**Kick-off: pneumatic two-jaw parallel gripper, size 64**

Builders of assembly machines buy our handling axes but go elsewhere for a compact gripper for small, heavy parts. We need our own. In our range the size number is the body's length in mm.

**Volume and cost:** 1,500 a year, works cost about €250.

**Duty**
- 10 mm stroke per jaw, both centring, in 0.1 s or less.
- At 6 bar: 300 N closing, both jaws together, and at least 250 N opening, for gripping from inside.
- Workpiece 1.25 kg, held by friction of 0.1.
- Fingers up to 80 mm long at 6 bar, measured from the body's face.
- On each jaw, on top of the grip: 250 N along the gripper's axis, and 3.5, 6 and 9 N m about the travel, cross and gripper axes.
- Repeatability 0.02 mm.
- 2 million cycles between greasings.

**Surroundings:** 5 to 90 °C, IP30, filtered air at 2 to 8 bar. No electric supply at the gripper.

**Room and mass:** 80 mm along the travel with everything that moves, 40 mm across, 80 mm high including the finger mounts. At most 0.65 kg.

**Must fit**
- Axis plates: two M5 with 8 mm centring sleeves, 52 mm apart, on the base. The same pattern on the rear, 30.5 mm from the base.
- Our fingers: one M5 with a short 8 mm sleeve, and two 4 mm pins on a diagonal, 12.6 mm across and 8.8 mm along the gripper's axis. They bolt on from inside or outside. The inner mounting faces stand 24 mm apart when open.
- Round 4 mm magnetic switches, and our switch bracket (two M3, 30 mm apart, 32.7 mm from the base).
- M5 air fittings.

**Shop:** we are a mid-sized automation maker with machining, grinding and assembly. Heat treatment, coating, casting, forging, sheet work, plastics and rubber come from regional suppliers, and standard parts from catalogues.

---

## What an 80 mm finger does to the guide

The worst case is a full grip at the finger's tip with all rated loads on top. The 6 N m adds 75 N at 80 mm, so 225 N acts along the travel. The guide's middle lies 89.8 mm from the tip: 225 × 89.8 = 20.2 N m on each jaw. An axial push at the post, 12 mm off the slide's middle, adds 250 × 12 = 3 N m. Guide length and friction therefore come first.

| Choice | Option | At the brief's limits | Result |
|---|---|---|---|
| Jaws | in line | 80 mm less 20 mm of travel leaves 30 mm per slide | short lever |
| | side by side in one channel | slides of 52.5 mm | **chosen** |
| Guide | plain slide | 150 × 89.8 / 52.5 = 257 N at each end; at friction 0.1 that eats 51 N of 150 | loses a third of the grip |
| | crossed rollers | rolling, and can be preloaded | **chosen** |
| Piston | round | 29.6 mm in 40 mm of width, with 2 mm behind a switch slot: 413 N, about 290 N at the jaws | short |
| | oval, 38 × 23 mm | 760 mm², 456 N at 6 bar, in a 35 mm body | **chosen** |
| Drive | bell cranks | two 4 mm H7/g6 pins can each have 0.024 mm of play | over 0.02 mm |
| | two pistons and a pinion | two 17.8 mm bores and 6 mm of walls: 41.6 mm | too wide abreast; stacked over this guide and its posts, 86 mm high |
| | wedge with two crossed hooks | one stroke moves both jaws | **chosen** |

## From piston to jaws

The hooks slope at 45°, so 10 mm of piston travel gives 10 mm at each jaw. The full piston face closes, since closing needs more force. With 25 N of seal drag and friction of 0.1, (456 − 25) × tan(45° − 5.7°) = 353 N. The two hooks push in opposite directions side by side, which twists the wedge and adds friction at the hooks' end faces. I estimate 325 N closing and 283 N opening, still to be tested.

Closing flanks run in to the jaws' faces and bear over 5.9 mm. Opening flanks bear over only 1.9 mm, further out, so opening loses more. Each flank has 0.005 mm of play: 0.01 / sin 45° = 0.014 mm along the travel. That requires grinding the wedge to its pair of jaws.

If one finger touches first, one hook takes everything, at most (608 − 25) × 0.818 = 477 N at 8 bar. With the jaws closed, this acts 16.1 mm from the middle of the rod bush. The 7.97 mm rod sees 477 × 16.1 / 49.7 = 155 MPa. A PTFE-lined bush and a guide strip round the piston carry the side load and keep the piston's metal, which is 0.3 mm smaller all round, off the bore. The strip then takes 477 × 16.1 / 15.7 = 489 N, about 8.5 MPa on its round end. Whether PTFE bears that at 90 °C isn't shown yet and has to be settled with the strip's maker; if not, the strip must be wider.

At both ends of the stroke the piston meets a fixed face on 13 mm bosses, so the piston's blow bypasses the rollers. They still take that of the fingers' own mass.

## Raceways without rails

An aluminium housing with inserted hardened rails would be lighter. It also needs extra rails, screws and ground seats, which works against the cost aim. The raceways are cut directly into a steel housing and into the jaws.

- Outer rows: 2.5 mm rollers, thirteen per row, two rows per wall, 10 mm apart.
- Between the jaws: eight 3 mm rollers in four pairs, clear of the wedge. The jaws move equally and oppositely, so these turn on the spot and their cage stands still.
- There is no adjusting gib. Rollers graded in 1 µm steps set 1 to 3 µm of preload.

Under all rated loads, I estimate the worst roller contact at up to 3,200 MPa against 4,000 allowed at rest, still to be tested. Rolling fatigue has to be worked out before release.

Each finger post is 10 × 20 mm but joins only its own slide, over 9.5 mm. Bending there is 225 × 79.6 / (9.5 × 10² / 6) = 113 MPa. The crossing fillets and the end of the hook's slot raise this locally, to an estimated 800 MPa of the case's 1,000. This is the spot to test first.

## Air, switches and the aluminium half

The block holds about 36 cm³ of metal. In steel it would add 36 × 5.0 = 180 g and break the mass limit, so it is aluminium. The 3 mm floor over the bore sees 0.8 × 23² / (2 × 3²) = 24 MPa at 8 bar.

For a stroke in 0.08 s, closing air runs at 95 cm³/s through a 2.5 mm hole (19 m/s) and opening air at 89 cm³/s through 2 mm (28 m/s). Both M5 ports are on one end. Two plugged M3 ports in the base allow hoseless supply.

The bore is turned 6°, away from the two housing screws. Two crossing slots take switches, and a magnet in the piston passes their crossing. The gripper itself has no cables.

## Pieces at 1,500 a year

| Piece | Material | Process, and what it asks |
|---|---|---|
| Guide housing | 16MnCr5 | milled, raceways broached, walls case hardened, ground; straight open channel |
| Jaw, 2 alike | 16MnCr5 | milled, case hardened, ground; run-out for the grinding pin |
| Wedge hook | 16MnCr5 | turned, hooks milled, hardened, ground; neck at the rod's shoulder |
| Cylinder block | 7075-T6 | milled in four set-ups, hard anodised, bore polished |
| Piston | 7075-T6 | milled in two set-ups, hard anodised |
| Outer cage, 2; inner cage | acetal | moulded; nests with small snap lips |
| End plate, 4 | stainless 304 | stamped from 1 mm strip |
| Sensor stop | acetal | moulded, then tapped |
| Label | PET film | die cut |

Bought: rollers, bush, guide strip, seals, magnets, dowels, screws, washers and plugs, and for the box two piloted check valves with hand vents, which aren't in the model yet. Using one jaw for both sides serves the cost aim.

## Building it round the wedge

1. Fit dowels, bush and rod seal to the housing.
2. Lay the wedge in one jaw, add the filled inner cage, then the second jaw.
3. Clamp this pack by its posts and push it into the channel from below. Feed in the outer cages from the ends and screw on the end plates.
4. Fit magnets, seals and guide strip to the piston, set it on the rod's two flats and screw it down.
5. Lay in the joint seal. Slide the block over piston and dowels, and fit two M5 screws. One dowel hole is a slot, which takes up hardening growth and the difference in expansion.
6. Fit plugs, sensor stop and label.

For service, take out the workpiece and vent both air lines by hand, since their check valves keep the cylinder under pressure with the supply off. Two screws then free the block and expose the piston. Grease goes on hooks, slots, raceways, rod, seals and bore.

## Check against the brief

| Target | Verdict |
|---|---|
| 300 N closing, 250 N opening | to be tested; estimated 325 and 283 N |
| 10 mm in 0.1 s | stroke met; time to be tested, planned at 0.08 s |
| 1.25 kg by friction | at 6 bar to be tested with the grip, 2 × 150 × 0.1 = 30 N, 2.4 times the weight; missed at 2 bar: about 10 N, too little for 1.25 kg. The instructions therefore prescribe a pressure switch in the line that grips, at the machine's valve, that blocks lifting 1.25 kg below 5 bar: the closing line, or the opening line for gripping from inside. There I estimate (380 − 25) × 0.818 × 325 / 353 = 267 N closing, so 27 N of friction, 2.2 times the weight, and 283 × (355 − 25) / (426 − 25) = 233 N opening, so 23 N, 1.9 times the weight; the grip test has to confirm this setting both ways. Does the buyer need the full 1.25 kg at 2 bar? For twice the weight, the piston would then need 350 / 0.2 = 1,750 mm² instead of 760, which the model doesn't have |
| 80 mm fingers with rated loads | to be tested; post root and rollers decide |
| Repeatability 0.02 mm | to be tested; drive play is 0.014 mm |
| 2 million cycles per greasing | to be tested |
| 5 to 90 °C, IP30 | to be tested |
| 2 to 8 bar, no electric supply | pressure range to be tested, at 2 bar the piston still gives 152 N closing; no electric supply: met, air alone drives it |
| 80 × 40 × 80 mm, 64 mm body | met: 72.5 over the end screws at both ends of travel, 35.2 over the sensor stop, 70 high |
| 0.65 kg | 0.57 kg planned, to be weighed; 10% over still passes |
| Plates, fingers, switches, bracket, fittings | fits met, to the given patterns: M5 with 8 mm H7 seats 52 mm apart, at the rear 30.5 mm from the base; finger pins 12.6 × 8.8 mm apart, inner faces 24 mm apart when open; switch slots 4.1 mm; bracket threads 30 mm apart, 32.7 mm from the base; air ports M5; switching to be tested |
| €250 | not costed, which needs suppliers' quotes and our own machining times before release; integral raceways, like jaws and moulded cages serve it, the check valves in the box add to it |

The grip depends on the grease, and that stays open: if it measures under 300 N at the end of 2 million cycles, the hooks need a low-friction coating or the piston more area.

I accept these weak spots:

- The channel has no wipers.
- Jaws, wedge, housing and rollers are matched, so they are replaced as a set.

Without check valves, losing air would lose the grip, and the workpiece could fall on someone, which I don't accept: two piloted check valves, each with a hand vent on the gripper's side, come in the box. One goes into each air line, close to the gripper, and the other line's pressure opens it. With hoseless supply, they go into the lines to the axis plate. The instructions forbid running without them, and ask for a machine valve that keeps its position without current, since one that springs back could open the jaws. The check valves add cost and slow the stroke, so before release the stroke's time through them is to be tested, and how long 1.25 kg stays gripped with the supply cut.

design.py (build123d, millimetres) builds the pieces and their assembly, and ends with product, the parts list, where each made piece names the folder of its shop programs. Its other words: bodies: what moves as one, the first standing still; joins: how the copies of a body hold; joints: a tree, each at 0 in the pose drawn; flexible: thin and springy; stops: copies that meet at the end of a range; loops: pins that close a linkage; couples: gears, screws, belts and cables; order: each copy with the way it comes from, and how far; show: about six seconds of the product at work; stands: false if it is held, hung or bolted down; mounted: what a wall, door or bench holds; along: threaded on before the wire is fixed; planet: wheels on a carrier; in_place: wound, tied or threaded where it sits; yearly: how many are made in a year; spec: the ratings, loads, sizes and flows of such a product; drives: what moves each axis; tools: tool points with their payload; tolerances: datums, sizes and fits that matter, by piece. Part 1 of 2:

FILE: design.py
"""Pneumatic two-jaw parallel gripper, size 64: an oval piston drives two jaws on crossed rollers through a wedge hook."""

import math

from build123d import *


# ---------------------------------------------------------------- body
LENGTH, WIDTH = 64, 35
BLOCK_H, HOUSING_H = 25.5, 28.5
POST_OUT = 16  # the finger posts stand this far out of the housing
JOINT_Z = POST_OUT + HOUSING_H
CORNER = 1  # chamfer of the upright corners
EDGE = 0.3  # chamfer of the other edges and of the holes' mouths
STROKE = 10  # of each jaw, and of the piston
STROKE_SECONDS = 0.08
BAR, BAR_MOST = 6, 8
GRIP, AXIAL_LOAD = 300, 250  # N: both jaws together at 6 bar, and along the piston's axis on each jaw
MOMENT_X, MOMENT_Y, MOMENT_Z = 3500, 6000, 9000  # N mm on each jaw, on top of the grip
FINGER_L = 80  # the longest finger
GREASE = "lithium grease NLGI 2 with PTFE, fit for NBR and acetal"  # friction 0.1 or less on ground steel
LEAD_ANGLE = 20  # of the lead-ins that seals pass
LEAD_SLOPE = math.tan(math.radians(LEAD_ANGLE))

# ---------------------------------------------------------------- ISO metric coarse threads and their holes
M2, M3, M4, M5 = 2, 3, 4, 5
PITCH = {M2: 0.4, M3: 0.5, M4: 0.7, M5: 0.8}
TAP_DRILL = {M2: 1.6, M3: 2.5, M4: 3.3, M5: 4.2}
CLEARANCE = {M4: 4.5, M5: 5.5}
SINK = 0.1  # a thread's mouth is countersunk this far past its major diameter
DRILL_POINT = 118

# ---------------------------------------------------------------- mounting, and the joint between the two blocks
MOUNT_X = 26
SLEEVE_D, SLEEVE_DEEP = 8, 3  # H7 seat of an 8 mm centring sleeve
MOUNT_THREAD, MOUNT_DRILL = 11, 13  # depths of the M5 mounting threads
MOUNTS = [(-MOUNT_X, 0), (MOUNT_X, 0)]
SCREW_X, SCREW_Y = 20.5, 10
SCREWS = [(-SCREW_X, -SCREW_Y), (SCREW_X, SCREW_Y)]
SCREW_SEAT_D, SCREW_SEAT_DEEP = 9, 6.3
SCREW_L, SCREW_THREAD, SCREW_DRILL = 25, 7, 8.4
DOWEL_D, DOWEL_L, DOWEL_EDGE = 3, 8, 0.3
DOWEL_Y = 13
DOWELS = [(SCREW_X, -SCREW_Y), (-SCREW_X, DOWEL_Y)]  # offset, so that the block goes on one way only
DOWEL_PILOT, DOWEL_REAM, DOWEL_DRILL = 2.8, 4.5, 5.2
DOWEL_TIGHT, DOWEL_LOOSE = 2.98, 3.02  # pressed into the housing, sliding in the block
DOWEL_SLOT_L, DOWEL_SLOT_W = 3.6, 3.04  # the block's second hole is a slot, since the housing grows in the quench
DOWEL_LINE = math.degrees(math.atan2(DOWELS[1][1] - DOWELS[0][1], DOWELS[1][0] - DOWELS[0][0]))  # the slot points at the other dowel

# ---------------------------------------------------------------- cylinder and air ways
BORE_L, BORE_W, BORE_DEEP, BORE_SKEW, BORE_FLOOR_R = 38, 23, 22.5, -6, 0.5
MOUTH_OUT, MOUTH_DEEP = 0.5, 3.3  # the bore's mouth is wider, so that the piston's seal passes the air ways untouched
BORE_ENDS = [(way * (BORE_L - BORE_W) / 2 * math.cos(math.radians(BORE_SKEW)), way * (BORE_L - BORE_W) / 2 * math.sin(math.radians(BORE_SKEW))) for way in (-1, 1)]
CLOSE_PORT, OPEN_PORT = (-11.5, 19.7), (3.5, 3.6)  # y, z of the M5 air ports
PORT_THREAD, PORT_DRILL = 5, 6.3
PORT_SINK = 0.3
CLOSE_AIR_D, CLOSE_AIR_Z, CLOSE_AIR_DEEP = 2.5, 20.4, 22.5  # opens above the guide strip
OPEN_AIR_D, OPEN_AIR_Z, OPEN_AIR_DEEP = 2, 2.6, 15  # opens into the bore's mouth
CLOSE_DIRECT, OPEN_DIRECT = (25, -12), (-20.3, 5.5)  # M3 ports for air through the mounting face
DIRECT_THREAD, DIRECT_DRILL = 3.8, 4.8
RISER_D = 2  # leads the direct opening port down beside the bore
NOTCH_W = 2.5  # joins the riser to the rod side
PLUG_L = 3
JOINT_CORD, JOINT_GROOVE_W, JOINT_GROOVE_DEEP = 1, 1.5, 0.75
JOINT_LOOP_R = 3  # the joint seal's loop round the riser
JOINT_SEAL_R = BORE_W / 2 + MOUTH_OUT + JOINT_GROOVE_W / 2
JOINT_SEAL = [(*BORE_ENDS[0], JOINT_SEAL_R), (*BORE_ENDS[1], JOINT_SEAL_R), (*BORE_ENDS[0], JOINT_SEAL_R), (*OPEN_DIRECT, JOINT_LOOP_R)]

# ---------------------------------------------------------------- C-slots for 4 mm round magnetic switches, and their stop
SLOT_D, SLOT_UNDER = 4.1, 1.15  # the axis lies this far under the front face
SLOT_Y = -WIDTH / 2 + SLOT_UNDER
SLOT_X, SLOT_Z = 9.2, 7.2
STOP_L, STOP_D, STOP_NECK, STOP_X = 5.3, 4, 3.2, 28.8
STOP_FRONT, STOP_BACK = 1.3, 1.3  # from the stop's axis
STOP_LIFT = (SLOT_D - STOP_D) / 2 * SLOT_D / 2 / SLOT_UNDER  # its set screw lifts the stop against the slot's lips
STOP_SINK = 2.6
STOP_SCREW_L = 3

# ---------------------------------------------------------------- guide housing
CHANNEL_W, CHANNEL_DEEP, CHANNEL_LEAD = 23, 19.2, 0.5
CHANNEL_CORNER, CHANNEL_EDGE = 1, 0.7  # chamfers at its floor and at its open side
FLOOR = HOUSING_H - CHANNEL_DEEP
FOOT_CHAMFER = 2
POCKET_W, POCKET_H, POCKET_DEEP, POCKET_R, POCKET_FLOOR_R = 11, 15.7, 2, 3.2, 1
POCKET_PITCH, POCKET_COUNT = 15.5, 4
POCKET_XS = [(k - (POCKET_COUNT - 1) / 2) * POCKET_PITCH for k in range(POCKET_COUNT)]
SIDE_MOUNT_Z = -5
BRACKET_X, BRACKET_Z = 15, -7.2  # M3 holes for the bracket of inductive switches
BRACKET_THREAD, BRACKET_DRILL = 4.5, 5.5
LABEL_L, LABEL_W, LABEL_T, LABEL_Z = 24, 9.6, 0.3, -6.6
LABEL_GAP, LABEL_DEEP = 0.2, 0.4
ROD_SIZE, ROD_PASS = 8, 8.2  # the rod's H7 seats, and its clearance hole in the floor
ROD_CORD, ROD_GROOVE_D, ROD_GROOVE_W, ROD_GROOVE_Z = 1.78, 11, 2.2, -2.1
BUSH_D, BUSH_L, BUSH_TIGHT, BUSH_EDGE = 10, 5, 0.04, 0.3  # ISO 3547 wrapped bush
BUSH_SEAT_DEEP = 5.2  # H7, from the channel
TONGUE_HOLE, TONGUE_DEEP = 3, 3  # these two holes keep the inner cage from creeping

# ---------------------------------------------------------------- crossed roller guide
# Housing, jaws and rollers are a matched set: each row's rollers are picked by size for 1 to 3 um of preload.
GUIDE_Z = -18.7  # the middle between the two rows, from the joint
ROW = 5
OUTER_D, INNER_D, ROLLER_SHORT = 2.5, 3, 0.1  # a roller is a little shorter than thick
GAP = 1  # between jaw and wall, and between the jaws
RELIEF_ANGLE, RELIEF_PAST = 60, 0.2  # a raceway's root is relieved by a sharper vee
RELIEF_SLOPE = math.tan(math.radians(RELIEF_ANGLE / 2))
RACE_LEAD_D = 3.2  # countersink at the ends of the outer raceways, where the rollers are fed in
OUTER_Y = (CHANNEL_W - GAP) / 2
HOUSING_RACES = [(side * OUTER_Y, GUIDE_Z + row, side, OUTER_D) for side in (-1, 1) for row in (-ROW, ROW)]  # y, z, the side on which the steel lies, and the roller
JAW_RACES = [(y, row, side, d) for y, side, d in ((-OUTER_Y, 1, OUTER_D), (0, -1, INNER_D)) for row in (-ROW, ROW)]
OUTER_COUNT, OUTER_PITCH = 13, 3.4  # rollers in each outer row
INNER_X, INNER_COUNT, INNER_PITCH = 17.6, 2, 3.8  # the inner rows lie on both sides of the wedge
CAGE_T, CAGE_R = 0.8, 0.5
OUTER_CAGE_L, OUTER_CAGE_H = 46, 16
INNER_CAGE_L, INNER_CAGE_H = 43.8, 18.6
INNER_CAGE_BOTTOM, BRIDGE_H = -9.8, 2.3  # the bridge passes under the wedge and ties both halves together
CAGE_GAP_W, CAGE_GAP_LEAD = 10.4, 2  # the wedge's head moves in this gap, and centres the cage at assembly
NEST_PLAY, NEST_LIP = 0.04, 0.08  # each roller snaps into its nest between two pairs of lips
TONGUE_W, TONGUE_IN, TONGUE_LEAD = 2.7, 2.5, 0.8
TONGUE_TOP = -GUIDE_Z - FLOOR + TONGUE_IN

# ---------------------------------------------------------------- jaws, from the middle of the slide
SLIDE_L, SLIDE_TOP, SLIDE_BOTTOM = 52.5, 9, -10.2
SLIDE_IN, SLIDE_OUT = -GAP / 2, -(CHANNEL_W / 2 - GAP)
END_Y = -CHANNEL_W / 4  # of the end plates and their screws
JAW_X = STROKE / 2  # the slide's middle stands this far off the axis when open
OPENING = 24
POST_T, POST_W, POST_CHAMFER = 10, 20, 0.4
POST_X = OPENING / 2 + POST_T / 2 - JAW_X
POST_TIP = -(JOINT_Z + GUIDE_Z)
POST_TOP = SLIDE_BOTTOM - 1.6  # passes under the other jaw
POST_ROOT_R, POST_TOP_R = 1, 2  # the root's fillets under the slide and beside it, which cross where the jaw is loaded most
FINGER_Z = POST_TIP + 7.5  # M5 finger screw, with a sleeve seat on each face
FINGER_SEAT_DEEP, FINGER_SINK = 1.5, 0.2  # H7 seat of a short centring sleeve, 8 x 4
PIN_D, PIN_Y, PIN_Z = 4, 6.3, 4.4  # H7 holes for the finger's ISO 8734 pins
FINGER_PINS = [(PIN_Y, FINGER_Z - PIN_Z), (-PIN_Y, FINGER_Z + PIN_Z)]
END_SCREW_L, END_THREAD, END_DRILL = 8, 7, 8
PLATE_W, PLATE_H, PLATE_T, PLATE_R = 10.2, 18, 1, 0.8
PLATE_HOLE = 3.2  # ISO 273 fine
POINT_GAP, POINT_R = 0.5, 0.5  # the plate's two points reach into the wall's raceways
POINT_X = OUTER_Y + END_Y + OUTER_D / math.sqrt(2) - POINT_GAP
WASHER_D, WASHER_BORE, WASHER_T, WASHER_EDGE = 5.6, 3.1, 1, 0.1  # DIN 7980, drawn flat and closed
LIP_TOP = -PLATE_H / 2  # each plate stands on a lip, which keeps it from turning

# ---------------------------------------------------------------- wedge hook, from the middle of its head
# Two crossed hooks, hardened and ground. A hook's lower flank closes its jaw, and reaches in to the jaw's face, which keeps the twist small.
HEAD_W, HEAD_H = 8.2, 6
HOOK_SLOT_W, HOOK_SLOT_DEEP, HOOK_SLOPE = 5, 7, 45  # the slot in the jaw; its floor lies so far off the middle
SLOPE = math.radians(HOOK_SLOPE)
HOOK_PLAY, HEAD_PLAY = 0.005, 0.02  # on each flank, and on each end face; the wedge is ground to its pair of jaws
HOOK_W, HOOK_OUT = HOOK_SLOT_W - 2 * HOOK_PLAY, HOOK_SLOT_DEEP - HEAD_PLAY
HOOK_TIP, HOOK_TAIL = 6, 4.75  # along X, to a hook's upper and its lower end
HOOK_PAST, HOOK_ROOT_R, HOOK_CHAMFER = 0.6, 0.3, 0.6  # each side is cut this far past the middle, for the inner cage
HEAD_Z = SLIDE_TOP - HEAD_H / 2  # above the guide's middle when open
ROD_D = ROD_SIZE - 0.03
NECK_R, NECK_DEEP = 0.5, 0.4  # the wheel's run-out at the rod's shoulder
KEY_D, KEY_FLATS, KEY_L, KEY_PLAY = 7.2, 6, 2, 0.01  # two flats on the rod's end clock the piston
KEY_RELIEF = 0.3  # the flats run on past the piston's seat, so that only the rod's end bears
ROD_LEAD = (ROD_D - KEY_D) / 2 / LEAD_SLOPE
ROD_THREAD, ROD_DRILL = 7, 8.5
RECESS_X, RECESS_Y, RECESS_FLOOR_R = 10, -4.5, 0.5  # room in the jaw for head and rod
RUN_OUT_D, RUN_OUT_Z = 5.6, -6.3  # the slot ends in a round run-out for the grinding pin, which also holds grease
RUN_OUT_BOTTOM, RUN_OUT_R = -8.5, 2.1  # its bottom is flat, so that the web over the post's root doesn't harden right through

# ---------------------------------------------------------------- piston, from its lower stop face
PISTON_H = BORE_DEEP - STROKE
PISTON_PLAY = 0.3  # all round: the guide strip and the rod's bush keep the metal off the bore
BOSS_D, BOSS_H, CROWN_Z = 13, 0.5, 11.1  # the bosses are the stop faces at both ends of the stroke
SKIRT_IN, LAND_Z = 0.9, 3.5  # skirt and crown let the air pass
PISTON_CORD, PISTON_GROOVE_W, PISTON_GROOVE_IN, PISTON_SEAL_Z = 2, 2.6, 1.7, 5.7
STRIP_W, STRIP_T, STRIP_PLAY, STRIP_GAP, STRIP_Z = 2.5, 1.5, 0.05, 1.5, 9.1
STRIP_GROOVE_W, STRIP_GROOVE_IN = STRIP_W + 2 * STRIP_PLAY, STRIP_T + STRIP_PLAY
ROD_SEAT_DEEP, KEY_SEAT_R = 6, 1.3
SEAT_CORD, SEAT_GROOVE_D, SEAT_GROOVE_W, SEAT_GROOVE_Z = 1, 9.5, 1.5, 1.7  # this ring shuts the way from chamber to chamber past the screw
PISTON_SCREW_L, PISTON_SEAT_D, PISTON_SEAT_DEEP = 8, 8, 4.3
MAGNET_D, MAGNET_H, MAGNET_EDGE, MAGNET_HOLE = 4, 3, 0.15, 4.1
MAGNET_Y = -7.2
MAGNETS = [(way * SLOT_X, way * MAGNET_Y) for way in (1, -1)]  # one passes the crossing of the sensor slots
ROD_TOP = STROKE + ROD_SEAT_DEEP - (GUIDE_Z + HEAD_Z)

ON_FLOOR = (Align.CENTER, Align.CENTER, Align.MIN)
HANGING = (Align.CENTER, Align.CENTER, Align.MAX)


# ================================================================ shared features
def facing(origin, way):
    """The plane at origin whose normal is way; its x lies along the piece's X, or along Y on an end face."""
    return Plane(origin, x_dir=(0, 1, 0) if way[0] else (1, 0, 0), z_dir=way)


def point_length(d):
    return d / 2 / math.tan(math.radians(DRILL_POINT / 2))


def bored(steps, mouth=0.0, pointed=True):
    """A hole's room, down from z = 0: steps of (diameter, depth), a chamfered mouth and the drill's point."""
    (first, _), (last, deepest) = steps[0], steps[-1]
    outline, top = [(0, 0), (first / 2 + mouth, 0)] if mouth else [(0, 0)], mouth
    for d, deep in steps:
        outline += [(d / 2, -top), (d / 2, -deep)]
        top = deep
    outline.append((0, -deepest - pointed * point_length(last)))
    with BuildPart(mode=Mode.PRIVATE) as room:
        with BuildSketch(Plane.XZ):
            Polygon(*outline, align=None)
        revolve(axis=Axis.Z)
    return room.part


def holes(places, way, steps, mouth=0.0, pointed=True):
    """Cuts that hole at each place, into the face that looks along way."""
    room = bored(steps, mouth, pointed)
    with Locations(*[facing(place, way).location for place in places]):
        add(room, mode=Mode.SUBTRACT)


def tangents(circles):
    """The straight runs of a loop that goes anticlockwise round circles (x, y, r): from and to of each."""
    runs = []
    for (x0, y0, r0), (x1, y1, r1) in zip(circles, circles[1:] + circles[:1]):
        angle = math.atan2(y1 - y0, x1 - x0) - math.acos((r0 - r1) / math.hypot(x1 - x0, y1 - y0))
        runs.append(((x0 + r0 * math.cos(angle), y0 + r0 * math.sin(angle)), (x1 + r1 * math.cos(angle), y1 + r1 * math.sin(angle))))
    return runs


def joint_seal_line(grow=0.0):
    """The joint seal's line, round the bore and the riser."""
    circles = [(x, y, r + grow) for x, y, r in JOINT_SEAL]
    runs = tangents(circles)
    with BuildLine(mode=Mode.PRIVATE) as line:
        for (start, end), (onward, _) in zip(runs, runs[1:] + runs[:1]):
            run = Line(start, end)
            TangentArc(end, onward, tangent=run % 1)
    return line.wire()


def oval(inside=0.0, mode=Mode.ADD):
    """The bore's outline, or one that lies so far inside it."""
    return SlotOverall(BORE_L - 2 * inside, BORE_W - 2 * inside, rotation=BORE_SKEW, mode=mode)


def body_outline():
    with BuildSketch(mode=Mode.PRIVATE) as outline:
        Rectangle(LENGTH, WIDTH)
        chamfer(outline.vertices(), CORNER)
    return outline.sketch


def vee(d):
    """From a roller's centre to the root of its 90 degree raceway."""
    return d / math.sqrt(2)


def raceways(rows, half_length):
    """Cuts the two raceways, with their root reliefs, of each row of rollers, and the lead-ins of the outer rows."""
    with BuildSketch(Plane.YZ, mode=Mode.PRIVATE) as section:
        for y, z, _, d in rows:
            root = vee(d) + RELIEF_PAST
            with Locations((y, z)):
                Rectangle(d, d, rotation=45)
                Polygon((root, 0), (0, root * RELIEF_SLOPE), (-root, 0), (0, -root * RELIEF_SLOPE), align=None)
    extrude(section.sketch, amount=LENGTH / 2, both=True, mode=Mode.SUBTRACT)
    with Locations(*[facing((way * half_length, y, z), (-way, 0, 0)).location for way in (-1, 1) for y, z, _, d in rows if d == OUTER_D]):
        Cone(RACE_LEAD_D / 2, GAP / 2, (RACE_LEAD_D - GAP) / 2, align=ON_FLOOR, mode=Mode.SUBTRACT)


def on_slope(z, offset=0.0):
    """The x in the jaw at height z of a line that runs offset above the hook's path."""
    return -JAW_X + (HEAD_Z - z) / math.tan(SLOPE) + offset / math.sin(SLOPE)


def across_slope(origin):
    """The plane square to the front hook's path: its x points to the upper flank, its y to the front."""
    return Plane(origin, x_dir=(math.sin(SLOPE), 0, math.cos(SLOPE)), z_dir=(math.cos(SLOPE), 0, -math.sin(SLOPE)))


def roller_nests(places, d):
    """Cuts a cage's nests: a window whose upper and lower edges are notched for the roller's two corners."""
    with BuildPart(mode=Mode.PRIVATE) as nest:
        with BuildSketch(Plane.YZ):
            Rectangle(d + NEST_PLAY, d + NEST_PLAY, rotation=45)
            Rectangle(2 * (vee(d - ROLLER_SHORT / 2) - NEST_LIP), CAGE_T)
        extrude(amount=d / 2 + NEST_PLAY, both=True)
    with Locations(*places):
        add(nest.part, mode=Mode.SUBTRACT)


def two_rows(count, pitch, middle=0.0):
    """Places (x, z) in a cage: its upper row, then its lower."""
    return [(middle + (k - (count - 1) / 2) * pitch, z) for z in (ROW, -ROW) for k in range(count)]


# ================================================================ made pieces
def make_cylinder_block():
    """Origin in the middle of the joint face."""
    up, down, right, left = (0, 0, 1), (0, 0, -1), (1, 0, 0), (-1, 0, 0)
    with BuildPart() as bore:
        with BuildSketch():
            oval()
        extrude(amount=BORE_DEEP)
        fillet(bore.edges().group_by(Axis.Z)[-1], BORE_FLOOR_R)

    with BuildPart() as block:
        extrude(body_outline(), amount=BLOCK_H)
        chamfer(block.edges().group_by(Axis.Z)[0] + block.edges().group_by(Axis.Z)[-1], EDGE)

        # oval bore, with a wider mouth and a lead-in for the piston's seal
        add(bore.part, mode=Mode.SUBTRACT)
        with BuildSketch():
            oval(-MOUTH_OUT)
        extrude(amount=MOUTH_DEEP, mode=Mode.SUBTRACT)
        with BuildSketch(Plane.XY.offset(MOUTH_DEEP)):
            oval(-MOUTH_OUT)
        extrude(amount=2 * MOUTH_OUT / LEAD_SLOPE, taper=LEAD_ANGLE, mode=Mode.SUBTRACT)

        # housing screws, dowels and the mounting holes of the base
        holes([(x, y, BLOCK_H) for x, y in SCREWS], up, [(SCREW_SEAT_D, SCREW_SEAT_DEEP), (CLEARANCE[M5], BLOCK_H)], EDGE)
        holes([(x, y, 0) for x, y in DOWELS], down, [(DOWEL_LOOSE, DOWEL_REAM), (DOWEL_PILOT, DOWEL_DRILL)], EDGE)
        for mouth, deep, taper in ((0, DOWEL_REAM, 0), (EDGE, EDGE, 45)):
            with BuildSketch():
                with Locations(DOWELS[1]):
                    SlotOverall(DOWEL_SLOT_L + 2 * mouth, DOWEL_SLOT_W + 2 * mouth, rotation=DOWEL_LINE)
            extrude(amount=deep, taper=taper, mode=Mode.SUBTRACT)
        holes([(x, y, BLOCK_H) for x, y in MOUNTS], up, [(SLEEVE_D, SLEEVE_DEEP), (M5, MOUNT_THREAD), (TAP_DRILL[M5], MOUNT_DRILL)], EDGE)

        # M5 air ports and their ways to both sides of the piston
        holes([(LENGTH / 2, *port) for port in (CLOSE_PORT, OPEN_PORT)], right, [(M5, PORT_THREAD), (TAP_DRILL[M5], PORT_DRILL)], PORT_SINK, pointed=False)
        holes([(LENGTH / 2, CLOSE_PORT[0], CLOSE_AIR_Z)], right, [(CLOSE_AIR_D, CLOSE_AIR_DEEP)])
        holes([(LENGTH / 2, OPEN_PORT[0], OPEN_AIR_Z)], right, [(OPEN_AIR_D, OPEN_AIR_DEEP)])

        # M3 direct ports in the base
        holes([(*CLOSE_DIRECT, BLOCK_H)], up, [(M3, DIRECT_THREAD), (TAP_DRILL[M3], BLOCK_H - CLOSE_AIR_Z)], SINK)
        holes([(*OPEN_DIRECT, BLOCK_H)], up, [(M3, DIRECT_THREAD), (TAP_DRILL[M3], DIRECT_DRILL)], SINK)
        holes([(*OPEN_DIRECT, BLOCK_H)], up, [(RISER_D, BLOCK_H)])
        with BuildSketch():
            SlotCenterPoint(BORE_ENDS[0], OPEN_DIRECT, NOTCH_W)
        extrude(amount=MOUTH_DEEP, mode=Mode.SUBTRACT)

        # crossing sensor slots
        holes([(SLOT_X, SLOT_Y, BLOCK_H)], up, [(SLOT_D, BLOCK_H)], EDGE)
        for way in (right, left):
            holes([(way[0] * LENGTH / 2, SLOT_Y, SLOT_Z)], way, [(SLOT_D, LENGTH / 2)], EDGE, pointed=False)
    return block.part


def make_guide_housing():
    """Origin in the middle of the joint face."""
    up, down, front, rear = (0, 0, 1), (0, 0, -1), (0, -1, 0), (0, 1, 0)
    with BuildPart() as pocket:
        with BuildSketch(Plane.XZ):
            RectangleRounded(POCKET_W, 2 * POCKET_H, POCKET_R)
        extrude(amount=-POCKET_DEEP)
        fillet(pocket.edges().group_by(Axis.Y)[-1], POCKET_FLOOR_R)
        with BuildSketch(Plane.XZ):
            RectangleRounded(POCKET_W + 2 * EDGE, 2 * (POCKET_H + EDGE), POCKET_R + EDGE)
        extrude(amount=-EDGE, taper=45)

    with BuildPart() as housing:
        extrude(body_outline(), amount=-HOUSING_H)
        chamfer(housing.edges().group_by(Axis.Z)[0] + housing.edges().group_by(Axis.Z)[-1], EDGE)
        with BuildSketch(Plane.YZ) as section:
            with Locations((0, -HOUSING_H)):
                Rectangle(CHANNEL_W, 2 * CHANNEL_DEEP)
            chamfer(section.vertices(), CHANNEL_CORNER)
            with Locations((-WIDTH / 2, -HOUSING_H), (WIDTH / 2, -HOUSING_H)):
                RegularPolygon(FOOT_CHAMFER, 4)
            with Locations((-CHANNEL_W / 2, -HOUSING_H), (CHANNEL_W / 2, -HOUSING_H)):
                RegularPolygon(CHANNEL_EDGE, 4)
        extrude(amount=LENGTH / 2, both=True, mode=Mode.SUBTRACT)
        with BuildSketch(Plane.XY.offset(-HOUSING_H)):
            with GridLocations(LENGTH, CHANNEL_W, 2, 2):
                RegularPolygon(CHANNEL_LEAD, 4)
        extrude(amount=CHANNEL_DEEP - CHANNEL_CORNER, mode=Mode.SUBTRACT)
        raceways(HOUSING_RACES, LENGTH / 2)

        # lightening pockets between the ribs
        with Locations(*[Location((x, side * WIDTH / 2, -HOUSING_H), (0, 0, 90 + side * 90)) for side in (-1, 1) for x in POCKET_XS]):
            add(pocket.part, mode=Mode.SUBTRACT)

        # label recess and bracket threads
        with BuildSketch(facing((0, -WIDTH / 2, LABEL_Z), front)):
            SlotOverall(LABEL_L + 2 * LABEL_GAP, LABEL_W + 2 * LABEL_GAP)
        extrude(amount=-LABEL_DEEP, mode=Mode.SUBTRACT)
        holes([(side * BRACKET_X, -WIDTH / 2, BRACKET_Z) for side in (-1, 1)], front, [(M3, BRACKET_THREAD), (TAP_DRILL[M3], BRACKET_DRILL)], SINK)

        # side mounting: M4 screws pass through from the front; sleeve seats and M5 threads at the rear
        holes([(x, -WIDTH / 2, SIDE_MOUNT_Z) for x, _ in MOUNTS], front, [(TAP_DRILL[M5], WIDTH)], (M5 - TAP_DRILL[M5]) / 2 + SINK)
        holes([(x, WIDTH / 2, SIDE_MOUNT_Z) for x, _ in MOUNTS], rear, [(SLEEVE_D, SLEEVE_DEEP), (M5, MOUNT_THREAD)], EDGE, pointed=False)

        # joint face: screws, dowels and the seal's groove
        holes([(x, y, 0) for x, y in SCREWS], up, [(M5, SCREW_THREAD), (TAP_DRILL[M5], SCREW_DRILL)], SINK, pointed=False)
        holes([(x, y, 0) for x, y in DOWELS], up, [(DOWEL_TIGHT, DOWEL_REAM), (DOWEL_PILOT, DOWEL_DRILL)], EDGE)
        with BuildSketch():
            add(Face(joint_seal_line(JOINT_GROOVE_W / 2)))
            add(Face(joint_seal_line(-JOINT_GROOVE_W / 2)), mode=Mode.SUBTRACT)
        extrude(amount=JOINT_GROOVE_DEEP, dir=down, mode=Mode.SUBTRACT)

        # floor: the rod's hole, its bush seat and seal groove, and the holes of the inner cage
        holes([(0, 0, 0)], up, [(ROD_PASS, FLOOR)], EDGE, pointed=False)
        holes([(0, 0, -FLOOR)], down, [(BUSH_D, BUSH_SEAT_DEEP)], EDGE, pointed=False)
        with Locations((0, 0, ROD_GROOVE_Z)):
            Cylinder(ROD_GROOVE_D / 2, ROD_GROOVE_W, mode=Mode.SUBTRACT)
        holes([(side * INNER_X, 0, -FLOOR) for side in (-1, 1)], down, [(TONGUE_HOLE, TONGUE_DEEP)], EDGE)
    return housing.part


def make_jaw():
    """The front jaw, from the middle of its slide; the rear one is the same piece turned round."""
    end_x, above = on_slope(RUN_OUT_Z), SLIDE_TOP + 1
    with BuildPart() as recess:
        with BuildSketch(Plane.XZ):
            Polygon((on_slope(above), above), (end_x, RUN_OUT_Z), (RECESS_X, RUN_OUT_Z), (RECESS_X, above), align=None)
        extrude(amount=-RECESS_Y)
        fillet(recess.edges().group_by(Axis.Y)[0].sort_by(Axis.X)[-1], RECESS_FLOOR_R)
    with BuildPart() as run_out:
        with BuildSketch(Plane.XZ) as outline:
            with Locations((end_x, RUN_OUT_Z)):
                Circle(RUN_OUT_D / 2)
            with Locations((end_x, RUN_OUT_BOTTOM)):
                Rectangle(RUN_OUT_D, RUN_OUT_D, align=(Align.CENTER, Align.MAX), mode=Mode.SUBTRACT)
            fillet(outline.vertices().group_by(Axis.Y)[0], RUN_OUT_R)
        extrude(amount=HOOK_SLOT_DEEP)
        fillet(run_out.edges().group_by(Axis.Y)[0], RECESS_FLOOR_R)

    with BuildPart() as jaw:
        # slide, at first as wide as the channel
        with Locations((0, 0, SLIDE_BOTTOM)):
            Box(SLIDE_L + 2 * PLATE_T, CHANNEL_W, SLIDE_TOP - SLIDE_BOTTOM, align=ON_FLOOR)

        # finger post, which reaches across both slides
        with BuildSketch(Plane.XY.offset(POST_TIP)) as post:
            with Locations((POST_X, 0)):
                Rectangle(POST_T, POST_W)
            chamfer(post.vertices(), POST_CHAMFER)
        extrude(amount=SLIDE_BOTTOM - POST_TIP)
        chamfer(jaw.edges().group_by(Axis.Z)[0], EDGE)
        fillet(jaw.faces().filter_by(Axis.Z).sort_by(Axis.Z)[1].inner_wires()[0].edges(), POST_ROOT_R)

        # room for the other slide and the outer cage, rebates for the end plates, and two raceways on each side
        with BuildSketch(Plane.YZ):
            with Locations((SLIDE_IN, POST_TOP)):
                RectangleRounded(CHANNEL_W, HOUSING_H, POST_TOP_R, align=(Align.MIN, Align.MIN))
            with Locations((SLIDE_OUT, 0)):
                Rectangle(2 * GAP, HOUSING_H, align=(Align.MAX, Align.CENTER))
            with Locations((SLIDE_OUT, SLIDE_TOP), (SLIDE_OUT, SLIDE_BOTTOM)):
                RegularPolygon(EDGE, 4)
            with Locations((SLIDE_OUT, SLIDE_BOTTOM)):
                Rectangle(2 * EDGE, POST_ROOT_R, align=(Align.CENTER, Align.MAX))
        extrude(amount=LENGTH / 2, both=True, mode=Mode.SUBTRACT)
        with Locations(*[(side * (SLIDE_L + PLATE_T) / 2, END_Y, LIP_TOP) for side in (-1, 1)]):
            Box(PLATE_T, CHANNEL_W, CHANNEL_DEEP, align=ON_FLOOR, mode=Mode.SUBTRACT)
        raceways(JAW_RACES, SLIDE_L / 2)

        # the slanted slot for the hook with its run-out, and the recess for head and rod
        with BuildSketch(across_slope((end_x, 0, RUN_OUT_Z))):
            RectangleRounded(HOOK_SLOT_W, HOOK_SLOT_DEEP, RECESS_FLOOR_R, align=(Align.CENTER, Align.MIN))
        extrude(amount=-SLIDE_L / 2, mode=Mode.SUBTRACT)
        add([run_out.part, recess.part], mode=Mode.SUBTRACT)

        # end plate threads and the finger's holes
        for side in (1, -1):
            way, face = (side, 0, 0), POST_X + side * POST_T / 2
            holes([(side * SLIDE_L / 2, END_Y, 0)], way, [(M3, END_THREAD), (TAP_DRILL[M3], END_DRILL)], SINK)
            holes([(face, 0, FINGER_Z)], way, [(SLEEVE_D, FINGER_SEAT_DEEP), (M5, POST_T)], FINGER_SINK, pointed=False)
            holes([(face, y, z) for y, z in FINGER_PINS], way, [(PIN_D, POST_T / 2)], FINGER_SINK, pointed=False)
    return jaw.part


def make_wedge():
    """Wedge hook and piston rod in one, from the middle of the head"""
    far, shoulder, key = 2 * HOOK_OUT, HEAD_H / 2, ROD_TOP - KEY_L
    with BuildPart() as side:
        # what one side loses beside the two flanks, and at the hook's lower end
        with BuildSketch(across_slope((0, 0, 0))):
            with Locations((-HOOK_W / 2, -HOOK_PAST)):
                RectangleRounded(far, far, HOOK_ROOT_R, align=(Align.MAX, Align.MIN))
            with Locations((HOOK_W / 2, HEAD_W / 2)):
                RectangleRounded(far, far, HOOK_ROOT_R, align=(Align.MIN, Align.MIN))
            with Locations((-HOOK_W / 2, HOOK_OUT), (HOOK_W / 2, HOOK_OUT)):
                RegularPolygon(HOOK_CHAMFER, 4)
        extrude(amount=far, both=True)
        with BuildSketch():
            with Locations((HOOK_TAIL, HOOK_PAST)):
                RectangleRounded(far, far, HOOK_ROOT_R, align=(Align.MIN, Align.MAX))
            with Locations((HOOK_TAIL, -HOOK_OUT)):
                RegularPolygon(EDGE, 4)
        extrude(amount=HEAD_H, both=True)

    with BuildPart() as wedge:
        Box(2 * HOOK_TIP, 2 * HOOK_OUT, HEAD_H)
        chamfer(wedge.edges().filter_by(Axis.X), EDGE)
        with Locations(Rot(0, 0, 0), Rot(0, 0, 180)):
            add(side.part, mode=Mode.SUBTRACT)

        # rod, with its neck, the lead-in for the seals and the key
        neck = ROD_D / 2 - NECK_DEEP + NECK_R
        with BuildSketch(Plane.XZ):
            Polygon((0, shoulder), (ROD_D / 2, shoulder), (ROD_D / 2, key - ROD_LEAD), (KEY_D / 2, key), (KEY_D / 2, ROD_TOP - EDGE), (KEY_D / 2 - EDGE, ROD_TOP), (0, ROD_TOP), align=None)
            with Locations((neck, shoulder + NECK_R)):
                Circle(NECK_R, mode=Mode.SUBTRACT)
        revolve(axis=Axis.Z)
        with Locations(*[(0, way * (KEY_FLATS / 2 - KEY_PLAY + ROD_D / 2), key - KEY_RELIEF) for way in (-1, 1)]):
            Box(ROD_D, ROD_D, KEY_L + KEY_RELIEF, align=ON_FLOOR, mode=Mode.SUBTRACT)
        holes([(0, 0, ROD_TOP)], (0, 0, 1), [(M4, ROD_THREAD), (TAP_DRILL[M4], ROD_DRILL)], SINK)
    return wedge.part


def make_piston():
    """Origin in the middle of the lower stop face"""
    with BuildPart() as piston:
        with BuildSketch(Plane.XY.offset(BOSS_H)):
            oval(SKIRT_IN)
        extrude(amount=CROWN_Z - BOSS_H)
        chamfer(piston.edges().group_by(Axis.Z)[-1], EDGE)
        with BuildSketch(Plane.XY.offset(LAND_Z)):
            oval(PISTON_PLAY)
        extrude(amount=STRIP_Z - LAND_Z)
        for z, width, inside in ((PISTON_SEAL_Z, PISTON_GROOVE_W, PISTON_GROOVE_IN), (STRIP_Z, STRIP_GROOVE_W, STRIP_GROOVE_IN)):
            with BuildSketch(Plane.XY.offset(z)):
                oval()
                oval(inside, Mode.SUBTRACT)
            extrude(amount=width / 2, both=True, mode=Mode.SUBTRACT)
        Cylinder(BOSS_D / 2, PISTON_H, align=ON_FLOOR)

        # the rod's seat: round at its mouth, with two flats at its floor
        holes([(0, 0, 0)], (0, 0, -1), [(ROD_SIZE, ROD_SEAT_DEEP - KEY_L)], EDGE, pointed=False)
        with BuildSketch() as key_seat:
            Circle(ROD_SIZE / 2 - SINK)
            Rectangle(ROD_SIZE, KEY_FLATS, mode=Mode.INTERSECT)
            fillet(key_seat.vertices().filter_by(lambda v: abs(v.Y) > KEY_SEAT_R), KEY_SEAT_R)
        extrude(amount=ROD_SEAT_DEEP, mode=Mode.SUBTRACT)
        with Locations((0, 0, SEAT_GROOVE_Z)):
            Cylinder(SEAT_GROOVE_D / 2, SEAT_GROOVE_W, mode=Mode.SUBTRACT)
        holes([(0, 0, PISTON_H)], (0, 0, 1), [(PISTON_SEAT_D, PISTON_SEAT_DEEP), (CLEARANCE[M4], PISTON_H)], EDGE, pointed=False)
        holes([(x, y, BOSS_H) for x, y in MAGNETS], (0, 0, -1), [(MAGNET_HOLE, MAGNET_H)], pointed=False)
    return piston.part


def make_outer_cage():
    """Holds both rows of rollers at one wall captive"""
    with BuildPart() as cage:
        with BuildSketch():
            RectangleRounded(OUTER_CAGE_L, OUTER_CAGE_H, CAGE_R)
        extrude(amount=CAGE_T / 2, both=True)
        roller_nests(two_rows(OUTER_COUNT, OUTER_PITCH), OUTER_D)
    return cage.part


def make_inner_cage():
    """Straddles the wedge, holds the rollers between the jaws captive, and stands still with two tongues in the housing's floor"""
    top = INNER_CAGE_BOTTOM + INNER_CAGE_H
    with BuildPart() as cage:
        with BuildSketch() as outline:
            with Locations((0, INNER_CAGE_BOTTOM)):
                RectangleRounded(INNER_CAGE_L, INNER_CAGE_H, CAGE_R, align=(Align.CENTER, Align.MIN))
            with Locations((-INNER_X, 0), (INNER_X, 0)):
                Rectangle(TONGUE_W, TONGUE_TOP, align=(Align.CENTER, Align.MIN))
            chamfer(outline.vertices().group_by(Axis.Y)[-1], TONGUE_LEAD)
            with Locations((0, INNER_CAGE_BOTTOM + BRIDGE_H)):
                RectangleRounded(CAGE_GAP_W, INNER_CAGE_H, CAGE_R, align=(Align.CENTER, Align.MIN), mode=Mode.SUBTRACT)
            with Locations((-CAGE_GAP_W / 2, top), (CAGE_GAP_W / 2, top)):
                RegularPolygon(CAGE_GAP_LEAD, 4, mode=Mode.SUBTRACT)
        extrude(amount=CAGE_T / 2, both=True)
        roller_nests([place for side in (-1, 1) for place in two_rows(INNER_COUNT, INNER_PITCH, side * INNER_X)], INNER_D)
    return cage.part


def make_end_plate():
    """Keeps the outer cage in; origin on the screw."""
    with BuildPart() as plate:
        with BuildSketch() as outline:
            RectangleRounded(PLATE_W, PLATE_H, PLATE_R)
            with Locations((-PLATE_W / 2, ROW), (-PLATE_W / 2, -ROW)):
                RegularPolygon(POINT_X - PLATE_W / 2, 4)
            fillet([v for v in outline.vertices() if v.X < 0 and abs(v.Y) < PLATE_H / 2 - 2 * PLATE_R], POINT_R)
            Circle(PLATE_HOLE / 2, mode=Mode.SUBTRACT)
        extrude(amount=PLATE_T)
    return plate.part


def make_sensor_stop(hole=M2):
    """Origin on the slot's axis, with z out of the slot."""
    with BuildPart() as stop:
        with BuildSketch(Plane.YZ):
            Circle(STOP_D / 2)
            Rectangle(STOP_NECK, STOP_FRONT, align=(Align.CENTER, Align.MIN))
            with Locations((0, STOP_FRONT)):
                Rectangle(STOP_D, STOP_FRONT + STOP_BACK, align=(Align.CENTER, Align.MAX), mode=Mode.INTERSECT)
        extrude(amount=STOP_L / 2, both=True)
        holes([(0, 0, STOP_FRONT)], (0, 0, 1), [(hole, STOP_FRONT + STOP_BACK)], (STOP_SINK - hole) / 2, pointed=False)
    return stop.part


def make_label():
    with BuildPart() as label:
        with BuildSketch():
            SlotOverall(LABEL_L, LABEL_W)
        extrude(amount=LABEL_T)
    return label.part


# ================================================================ bought pieces
CAP_HEAD = {M3: (5.5, 2.5), M4: (7, 3), M5: (8.5, 4)}  # ISO 4762: head and key
SET_KEY = {M2: 0.9, M3: 1.5}  # ISO 4026


def make_cap_screw(d, length):
    head, key = CAP_HEAD[d]
    with BuildPart() as screw:
        Cylinder(head / 2, d, align=ON_FLOOR)
        Cylinder(d / 2, length, align=HANGING)
        chamfer(screw.edges().group_by(Axis.Z)[-1], d / 10)
        chamfer(screw.edges().group_by(Axis.Z)[0], d * 0.12)
        with BuildSketch(Plane.XY.offset(d)):
            RegularPolygon(key / 2, 6, major_radius=False)
        extrude(amount=-d * 0.55, mode=Mode.SUBTRACT)
        with Locations((0, 0, d)):
            Cone(key * 0.3, key * 0.6, key * 0.17, align=HANGING, mode=Mode.SUBTRACT)
    return screw.part


def make_set_screw(d, length):
    with BuildPart() as screw:
        Cylinder(d / 2, length, align=HANGING)
        chamfer(screw.edges().filter_by(GeomType.CIRCLE), d * 0.12)
        with BuildSketch():
            RegularPolygon(SET_KEY[d] / 2, 6, major_radius=False)
        extrude(amount=-length * 0.4, mode=Mode.SUBTRACT)
    return screw.part


def make_washer():
    with BuildPart() as washer:
        Cylinder(WASHER_D / 2, WASHER_T, align=ON_FLOOR)
        chamfer(washer.edges().filter_by(GeomType.CIRCLE), WASHER_EDGE)
        Hole(WASHER_BORE / 2)
    return washer.part


def make_pin(d, length, edge):
    """A dowel or a disc magnet, standing on z = 0."""
    with BuildPart() as pin:
        Cylinder(d / 2, length, align=ON_FLOOR)
        chamfer(pin.edges().filter_by(GeomType.CIRCLE), edge)
    return pin.part


def make_roller(d):
    with BuildPart() as roller:
        Cylinder(d / 2, d - ROLLER_SHORT)
    return roller.part


def make_rod_bush():
    """Drawn without its butt joint"""
    with BuildPart() as bush:
        Cylinder((BUSH_D + BUSH_TIGHT) / 2, BUSH_L, align=HANGING)
        Hole(ROD_SIZE / 2)
        chamfer(bush.edges().filter_by(GeomType.CIRCLE), BUSH_EDGE)
    return bush.part


def make_guide_strip():
    """The strip as it lies round the piston, its ends cut on the slant."""
    with BuildPart() as strip:
        with BuildSketch():
            oval(STRIP_PLAY)
            oval(STRIP_GROOVE_IN, Mode.SUBTRACT)
        extrude(amount=STRIP_W / 2, both=True)
        with Locations(Rot(0, 0, BORE_SKEW) * Pos(0, BORE_W / 2, 0) * Rot(0, 45, 0)):
            Box(STRIP_GAP, BORE_W / 2, BORE_W / 2, mode=Mode.SUBTRACT)
    return strip.part


def make_o_ring(line, cord):
    """An O-ring as it lies along its groove."""
    with BuildPart() as ring:
        with BuildSketch(Plane(line @ 0, z_dir=line % 0)):
            Circle(cord / 2)
        sweep(path=line)
    return ring.part


def make_piston_seal():
    with BuildSketch() as line:
        oval(PISTON_GROOVE_IN / 2)
    return make_o_ring(line.wire(), PISTON_CORD)


def make_seat_seal():
    with BuildPart() as ring:
        Torus((SEAT_GROOVE_D - SEAT_CORD) / 2, SEAT_CORD / 2)
    return ring.part


def make_rod_seal():
    """A four-lobed ring, centred in its groove."""
    lobe = ROD_CORD / 5
    with BuildPart() as ring:
        with BuildSketch(Plane.XZ):
            with Locations(((ROD_D + ROD_GROOVE_D) / 4, 0)):
                Rectangle(ROD_CORD - 2 * lobe, ROD_CORD - 2 * lobe)
                with GridLocations(ROD_CORD - 2 * lobe, ROD_CORD - 2 * lobe, 2, 2):
                    Circle(lobe)
        revolve(axis=Axis.Z)
    return ring.part


# ================================================================ places, with the jaws open
JOINT = Pos(0, 0, JOINT_Z)
GUIDE = JOINT * Pos(0, 0, GUIDE_Z)
SIDES = [GUIDE, GUIDE * Rot(0, 0, 180)]  # front and rear
JAWS = [side * Pos(JAW_X, 0, 0) for side in SIDES]
# each slide has a plate at both ends
JAW_ENDS = [jaw * Pos(way * SLIDE_L / 2, END_Y, 0) * facing((0, 0, 0), (way, 0, 0)).location for jaw in JAWS for way in (1, -1)]
OUTER_CAGES = [side * Pos(JAW_X / 2, -OUTER_Y, 0) for side in SIDES]
UPRIGHT = Rot(90, 0, 0)
PISTON = JOINT * Pos(0, 0, STROKE)
STOP = JOINT * Pos(STOP_X, SLOT_Y, SLOT_Z) * Rot(90, 0, 0)


def roller_places(cages, count, pitch, middle=0.0):
    """Each roller lies crosswise to the one before it."""
    return [cage * Pos(x, 0, z) * Rot(45 * (-1) ** sum(divmod(k, count)), 0, 0) for cage in cages for k, (x, z) in enumerate(two_rows(count, pitch, middle))]

ROLLERS = roller_places(OUTER_CAGES, OUTER_COUNT, OUTER_PITCH)
INNER_PLACES = roller_places(SIDES, INNER_COUNT, INNER_PITCH, INNER_X)

if __name__ == "__main__":
    jaw, plate, washer, outer_cage = make_jaw(), make_end_plate(), make_washer(), make_outer_cage()
    roller, inner_roller = make_roller(OUTER_D), make_roller(INNER_D)
    housing_screw, end_screw, plug = make_cap_screw(M5, SCREW_L), make_cap_screw(M3, END_SCREW_L), make_set_screw(M3, PLUG_L)
    dowel, magnet = make_pin(DOWEL_D, DOWEL_L, DOWEL_EDGE), make_pin(MAGNET_D, MAGNET_H, MAGNET_EDGE)
    assembly = Compound(children=[
        JOINT * make_guide_housing(),  # Guide housing-1
        JOINT * make_cylinder_block(),  # Cylinder block-1
        *[place * jaw for place in JAWS],  # Jaw
        GUIDE * Pos(0, 0, HEAD_Z) * make_wedge(),  # Wedge hook-1
        PISTON * make_piston(),  # Piston-1
        PISTON * Pos(0, 0, PISTON_SEAL_Z) * make_piston_seal(),  # Piston seal-1
        PISTON * Pos(0, 0, STRIP_Z) * make_guide_strip(),  # Guide strip-1
        PISTON * Pos(0, 0, SEAT_GROOVE_Z) * make_seat_seal(),  # Rod seat seal-1
        PISTON * Pos(0, 0, PISTON_H - PISTON_SEAT_DEEP) * make_cap_screw(M4, PISTON_SCREW_L),  # Piston screw, thread lock-1
        *[PISTON * Pos(x, y, BOSS_H) * magnet for x, y in MAGNETS],  # Magnet
        JOINT * Pos(0, 0, ROD_GROOVE_Z) * make_rod_seal(),  # Rod seal-1
        JOINT * Pos(0, 0, BUSH_SEAT_DEEP - FLOOR) * make_rod_bush(),  # Rod bush-1
        JOINT * Pos(0, 0, -JOINT_GROOVE_DEEP / 2) * make_o_ring(joint_seal_line(), JOINT_CORD),  # Joint seal-1
        *[JOINT * Pos(x, y, -DOWEL_REAM) * dowel for x, y in DOWELS],  # Dowel
        *[JOINT * Pos(x, y, BLOCK_H - SCREW_SEAT_DEEP) * housing_screw for x, y in SCREWS],  # Housing screw, thread lock
        *[JOINT * Pos(x, y, BLOCK_H) * plug for x, y in (CLOSE_DIRECT, OPEN_DIRECT)],  # Port plug, thread sealant
        *[place * UPRIGHT * outer_cage for place in OUTER_CAGES],  # Outer cage
        GUIDE * UPRIGHT * make_inner_cage(),  # Inner cage-1
        *[place * roller for place in ROLLERS],  # Roller
        *[place * inner_roller for place in INNER_PLACES],  # Inner roller
        *[place * plate for place in JAW_ENDS],  # End plate
        *[place * Pos(0, 0, PLATE_T) * washer for place in JAW_ENDS],  # Spring washer
        *[place * Pos(0, 0, PLATE_T + WASHER_T) * end_screw for place in JAW_ENDS],  # End screw
        STOP * Pos(0, 0, STOP_LIFT) * make_sensor_stop(),  # Sensor stop-1
        STOP * Pos(0, 0, STOP_SCREW_L - SLOT_D / 2) * make_set_screw(M2, STOP_SCREW_L),  # Stop screw-1
        JOINT * Pos(0, LABEL_DEEP - WIDTH / 2, LABEL_Z) * Rot(90, 0, 0) * make_label(),  # Label-1
    ])


def copies(name, first, last):
    return [f"{name}-{k}" for k in range(first, last + 1)]


PER_CAGE = 2 * OUTER_COUNT
FRONT_ROLLERS, REAR_ROLLERS = copies("Roller", 1, PER_CAGE), copies("Roller", PER_CAGE + 1, 2 * PER_CAGE)
INNER_ROLLERS = copies("Inner roller", 1, len(INNER_PLACES))
GUIDE_H = JOINT_Z + GUIDE_Z
BORE_AREA = (BORE_L - BORE_W) * BORE_W + math.pi * BORE_W**2 / 4
CLOSE_MOUTH = [LENGTH / 2 - 1, CLOSE_PORT[0], JOINT_Z + CLOSE_PORT[1]]
OPEN_MOUTH = [LENGTH / 2 - 1, OPEN_PORT[0], JOINT_Z + OPEN_PORT[1]]
DOWEL_SLOT_FLANK = list((Pos(*DOWELS[1]) * Rot(0, 0, DOWEL_LINE) * Pos(0, DOWEL_SLOT_W / 2, DOWEL_REAM / 2)).position)


def jaw_loads(jaw, side):
    """The grip and the rated loads of one jaw, as forces on the longest finger, straight or cranked."""
    x, z = side * (JAW_X + POST_X), GUIDE_H + FINGER_Z
    return [
        {"on": jaw, "newtons": AXIAL_LOAD, "way": [0, 0, -1], "at": [x, 0, z]},
        {"on": jaw, "newtons": GRIP / 2 + MOMENT_Y / FINGER_L, "way": [side, 0, 0], "at": [x, 0, POST_OUT - FINGER_L]},
        {"on": jaw, "newtons": MOMENT_X / FINGER_L, "way": [0, 1, 0], "at": [x, 0, POST_OUT - FINGER_L]},
        {"on": jaw, "newtons": MOMENT_Z / FINGER_L, "way": [side, 0, 0], "at": [x, side * FINGER_L, z]},
    ]


def held_races(rows):
    """One formed wheel grinds both rows of a face in one pass."""
    return [{"at": [INNER_X, y + side * vee(d) / 2, z + way * vee(d) / 2], "place": 0.004, "ra": 0.2} for y, z, side, d in rows for way in (-1, 1)]


def held_oval(inside, z, ra):
    """Both flats and both round ends of an oval that lies so far inside the bore."""
    r, skew = BORE_W / 2 - inside, math.radians(BORE_SKEW)
    flats = [{"at": [-way * r * math.sin(skew), way * r * math.cos(skew), z], "place": 0.03, "ra": ra} for way in (-1, 1)]
    ends = [{"at": [way * (BORE_L / 2 - inside) * math.cos(skew), way * (BORE_L / 2 - inside) * math.sin(skew), z], "size": "JS9", "position": 0.05, "ra": ra} for way in (-1, 1)]
    return flats + ends


product = {
    "name": "Pneumatic two-jaw parallel gripper, size 64",
    "yearly": 1500,
    "pieces": {
        "Guide housing": {"folder": "guide_housing", "material": "case-hardening steel 16MnCr5", "finish": "blackened steel"},
        "Cylinder block": {"folder": "cylinder_block", "material": "aluminium 7075-T6", "finish": "#8c765c anodised aluminium"},
        "Jaw": {"folder": "jaw", "material": "case-hardening steel 16MnCr5", "finish": "blackened steel"},
        "Wedge hook": {"folder": "wedge_hook", "material": "case-hardening steel 16MnCr5", "finish": "blackened steel"},
        "Piston": {"folder": "piston", "material": "aluminium 7075-T6", "finish": "anodised aluminium"},
        "Outer cage": {"folder": "outer_cage", "material": "acetal (POM)", "finish": "black plastic"},
        "Inner cage": {"folder": "inner_cage", "material": "acetal (POM)", "finish": "black plastic"},
        "End plate": {"folder": "end_plate", "material": "stainless steel 304", "finish": "stainless steel"},
        "Sensor stop": {"folder": "sensor_stop", "material": "acetal (POM)", "finish": "black plastic"},
        "Label": {"folder": "label", "material": "PET", "finish": "#1f3263 plastic"},
        "Roller": {"bought": "cylindrical bearing roller 2.5 x 2.4, hardened and lapped, graded in steps of 1 um over +-10 um", "material": "bearing steel 100Cr6", "finish": "steel"},
        "Inner roller": {"bought": "cylindrical bearing roller 3 x 2.9, hardened and lapped, graded in steps of 1 um over +-10 um", "material": "bearing steel 100Cr6", "finish": "steel"},
        "Rod bush": {"bought": "ISO 3547 wrapped bush 8 x 10 x 5, steel backed, PTFE lined", "material": "steel", "finish": "steel"},
        "Guide strip": {"bought": "piston guide strip 2.5 x 1.5, bronze-filled PTFE, cut to length", "material": "PTFE", "finish": "#6b4f35 plastic", "flexible": True},
        "Piston seal": {"bought": "O-ring 28 x 2 NBR 70, laid in an oval groove", "material": "rubber NBR", "finish": "black rubber"},
        "Rod seat seal": {"bought": "O-ring 7.5 x 1 NBR 70", "material": "rubber NBR", "finish": "black rubber"},
        "Joint seal": {"bought": "O-ring 35 x 1 NBR 70, laid in an oval groove", "material": "rubber NBR", "finish": "black rubber"},
        "Rod seal": {"bought": "X-ring seal 7.66 x 1.78 NBR 70", "material": "rubber NBR", "finish": "black rubber"},
        "Magnet": {"bought": "neodymium disc magnet 4 x 3, grade N42SH for 150 C, nickel plated", "material": "neodymium", "finish": "chrome", "grams": 0.28},
        "Dowel": {"bought": "ISO2338 3x8"},
        "Housing screw, thread lock": {"bought": "ISO4762 M5x25", "finish": "stainless steel"},
        "Piston screw, thread lock": {"bought": "ISO4762 M4x8"},
        "End screw": {"bought": "ISO4762 M3x8", "finish": "stainless steel"},
        "Spring washer": {"bought": "DIN 7980 spring lock washer M3", "material": "stainless steel 304", "finish": "stainless steel"},
        "Port plug, thread sealant": {"bought": "ISO4026 M3x3", "finish": "stainless steel"},
        "Stop screw": {"bought": "ISO4026 M2x3"},
    },
    "bodies": {
        "body": ["Guide housing-1", "Cylinder block-1"],
        "piston": ["Piston-1", "Wedge hook-1", "Piston seal-1", "Guide strip-1", "Rod seat seal-1", "Piston screw, thread lock-1", *copies("Magnet", 1, 2)],
        "front jaw": ["Jaw-1", *copies("End plate", 1, 2), *copies("Spring washer", 1, 2), *copies("End screw", 1, 2)],
        "rear jaw": ["Jaw-2", *copies("End plate", 3, 4), *copies("Spring washer", 3, 4), *copies("End screw", 3, 4)],
        "front cage": ["Outer cage-1", *FRONT_ROLLERS[1:]],
        "rear cage": ["Outer cage-2", *REAR_ROLLERS[1:]],
        "front roller": FRONT_ROLLERS[:1],
        "rear roller": REAR_ROLLERS[:1],
    },
    "joins": [
        *[[dowel, "Guide housing-1", "press"] for dowel in copies("Dowel", 1, 2)],
        *[[magnet, "Piston-1", "glue"] for magnet in copies("Magnet", 1, 2)],
        ["Label-1", "Guide housing-1", "glue"],
        ["Rod bush-1", "Guide housing-1", "press"],
        *[[roller, cage, "snap"] for cage, rollers in (("Outer cage-1", FRONT_ROLLERS[1:]), ("Outer cage-2", REAR_ROLLERS[1:]), ("Inner cage-1", INNER_ROLLERS)) for roller in rollers],
    ],
    "joints": [
        {"name": "piston", "type": "slide", "on": "body", "moves": "piston", "at": [0, 0, JOINT_Z], "axis": [0, 0, -1], "range": [0, STROKE]},
        {"name": "front jaw", "type": "slide", "on": "body", "moves": "front jaw", "at": [JAW_X, END_Y, GUIDE_H], "axis": [-1, 0, 0], "range": [0, STROKE]},
        {"name": "rear jaw", "type": "slide", "on": "body", "moves": "rear jaw", "at": [-JAW_X, -END_Y, GUIDE_H], "axis": [1, 0, 0], "range": [0, STROKE]},
        {"name": "front cage", "type": "slide", "on": "body", "moves": "front cage", "at": [0, -OUTER_Y, GUIDE_H], "axis": [-1, 0, 0], "range": [0, STROKE / 2]},
        {"name": "rear cage", "type": "slide", "on": "body", "moves": "rear cage", "at": [0, OUTER_Y, GUIDE_H], "axis": [1, 0, 0], "range": [0, STROKE / 2]},
        *[{"name": f"{side} roller", "type": "hinge", "on": f"{side} cage", "moves": f"{side} roller", "at": list(place.position), "axis": list(place.z_axis.direction)} for side, place in (("front", ROLLERS[0]), ("rear", ROLLERS[PER_CAGE]))],
    ],
    "stops": [
        {"joint": "piston", "at": 0, "between": ["Piston-1", "Cylinder block-1"]},
        {"joint": "piston", "at": STROKE, "between": ["Piston-1", "Guide housing-1"]},
    ],
    "loops": [
        {"between": [jaw, "piston"], "type": "slot", "at": [0, side * (HEAD_W / 2 + HOOK_OUT) / 2, GUIDE_H + HEAD_Z], "axis": [0, 1, 0], "along": [-side * math.cos(SLOPE), 0, -math.sin(SLOPE)]}
        for jaw, side in (("front jaw", -1), ("rear jaw", 1))
    ],
    "couples": [
        couple
        for side, first, jaw in (("front", FRONT_ROLLERS[0], "Jaw-1"), ("rear", REAR_ROLLERS[0], "Jaw-2"))
        for couple in (
            {"follows": f"{side} cage", "drive": f"{side} jaw", "ratio": 0.5, "between": [first, "Guide housing-1"], "friction": True, "planet": True},
            {"follows": f"{side} roller", "drive": f"{side} jaw", "ratio": math.degrees(1 / OUTER_D), "between": [first, jaw], "friction": True, "planet": True},
        )
    ],
    # Supply: compressed air at 2 to 8 bar from the machine's 5/2 valve; the gripper has no electric part.
    "drives": [{"joint": "piston", "by": ["Cylinder block-1", "Piston-1"], "rated": round(BORE_AREA * BAR / 10), "peak": round(BORE_AREA * BAR_MOST / 10), "speed": STROKE / STROKE_SECONDS}],
    "tools": [{"on": "Jaw-1", "at": [OPENING / 2, 0, GUIDE_H + FINGER_Z], "payload_kg": 1.25}],
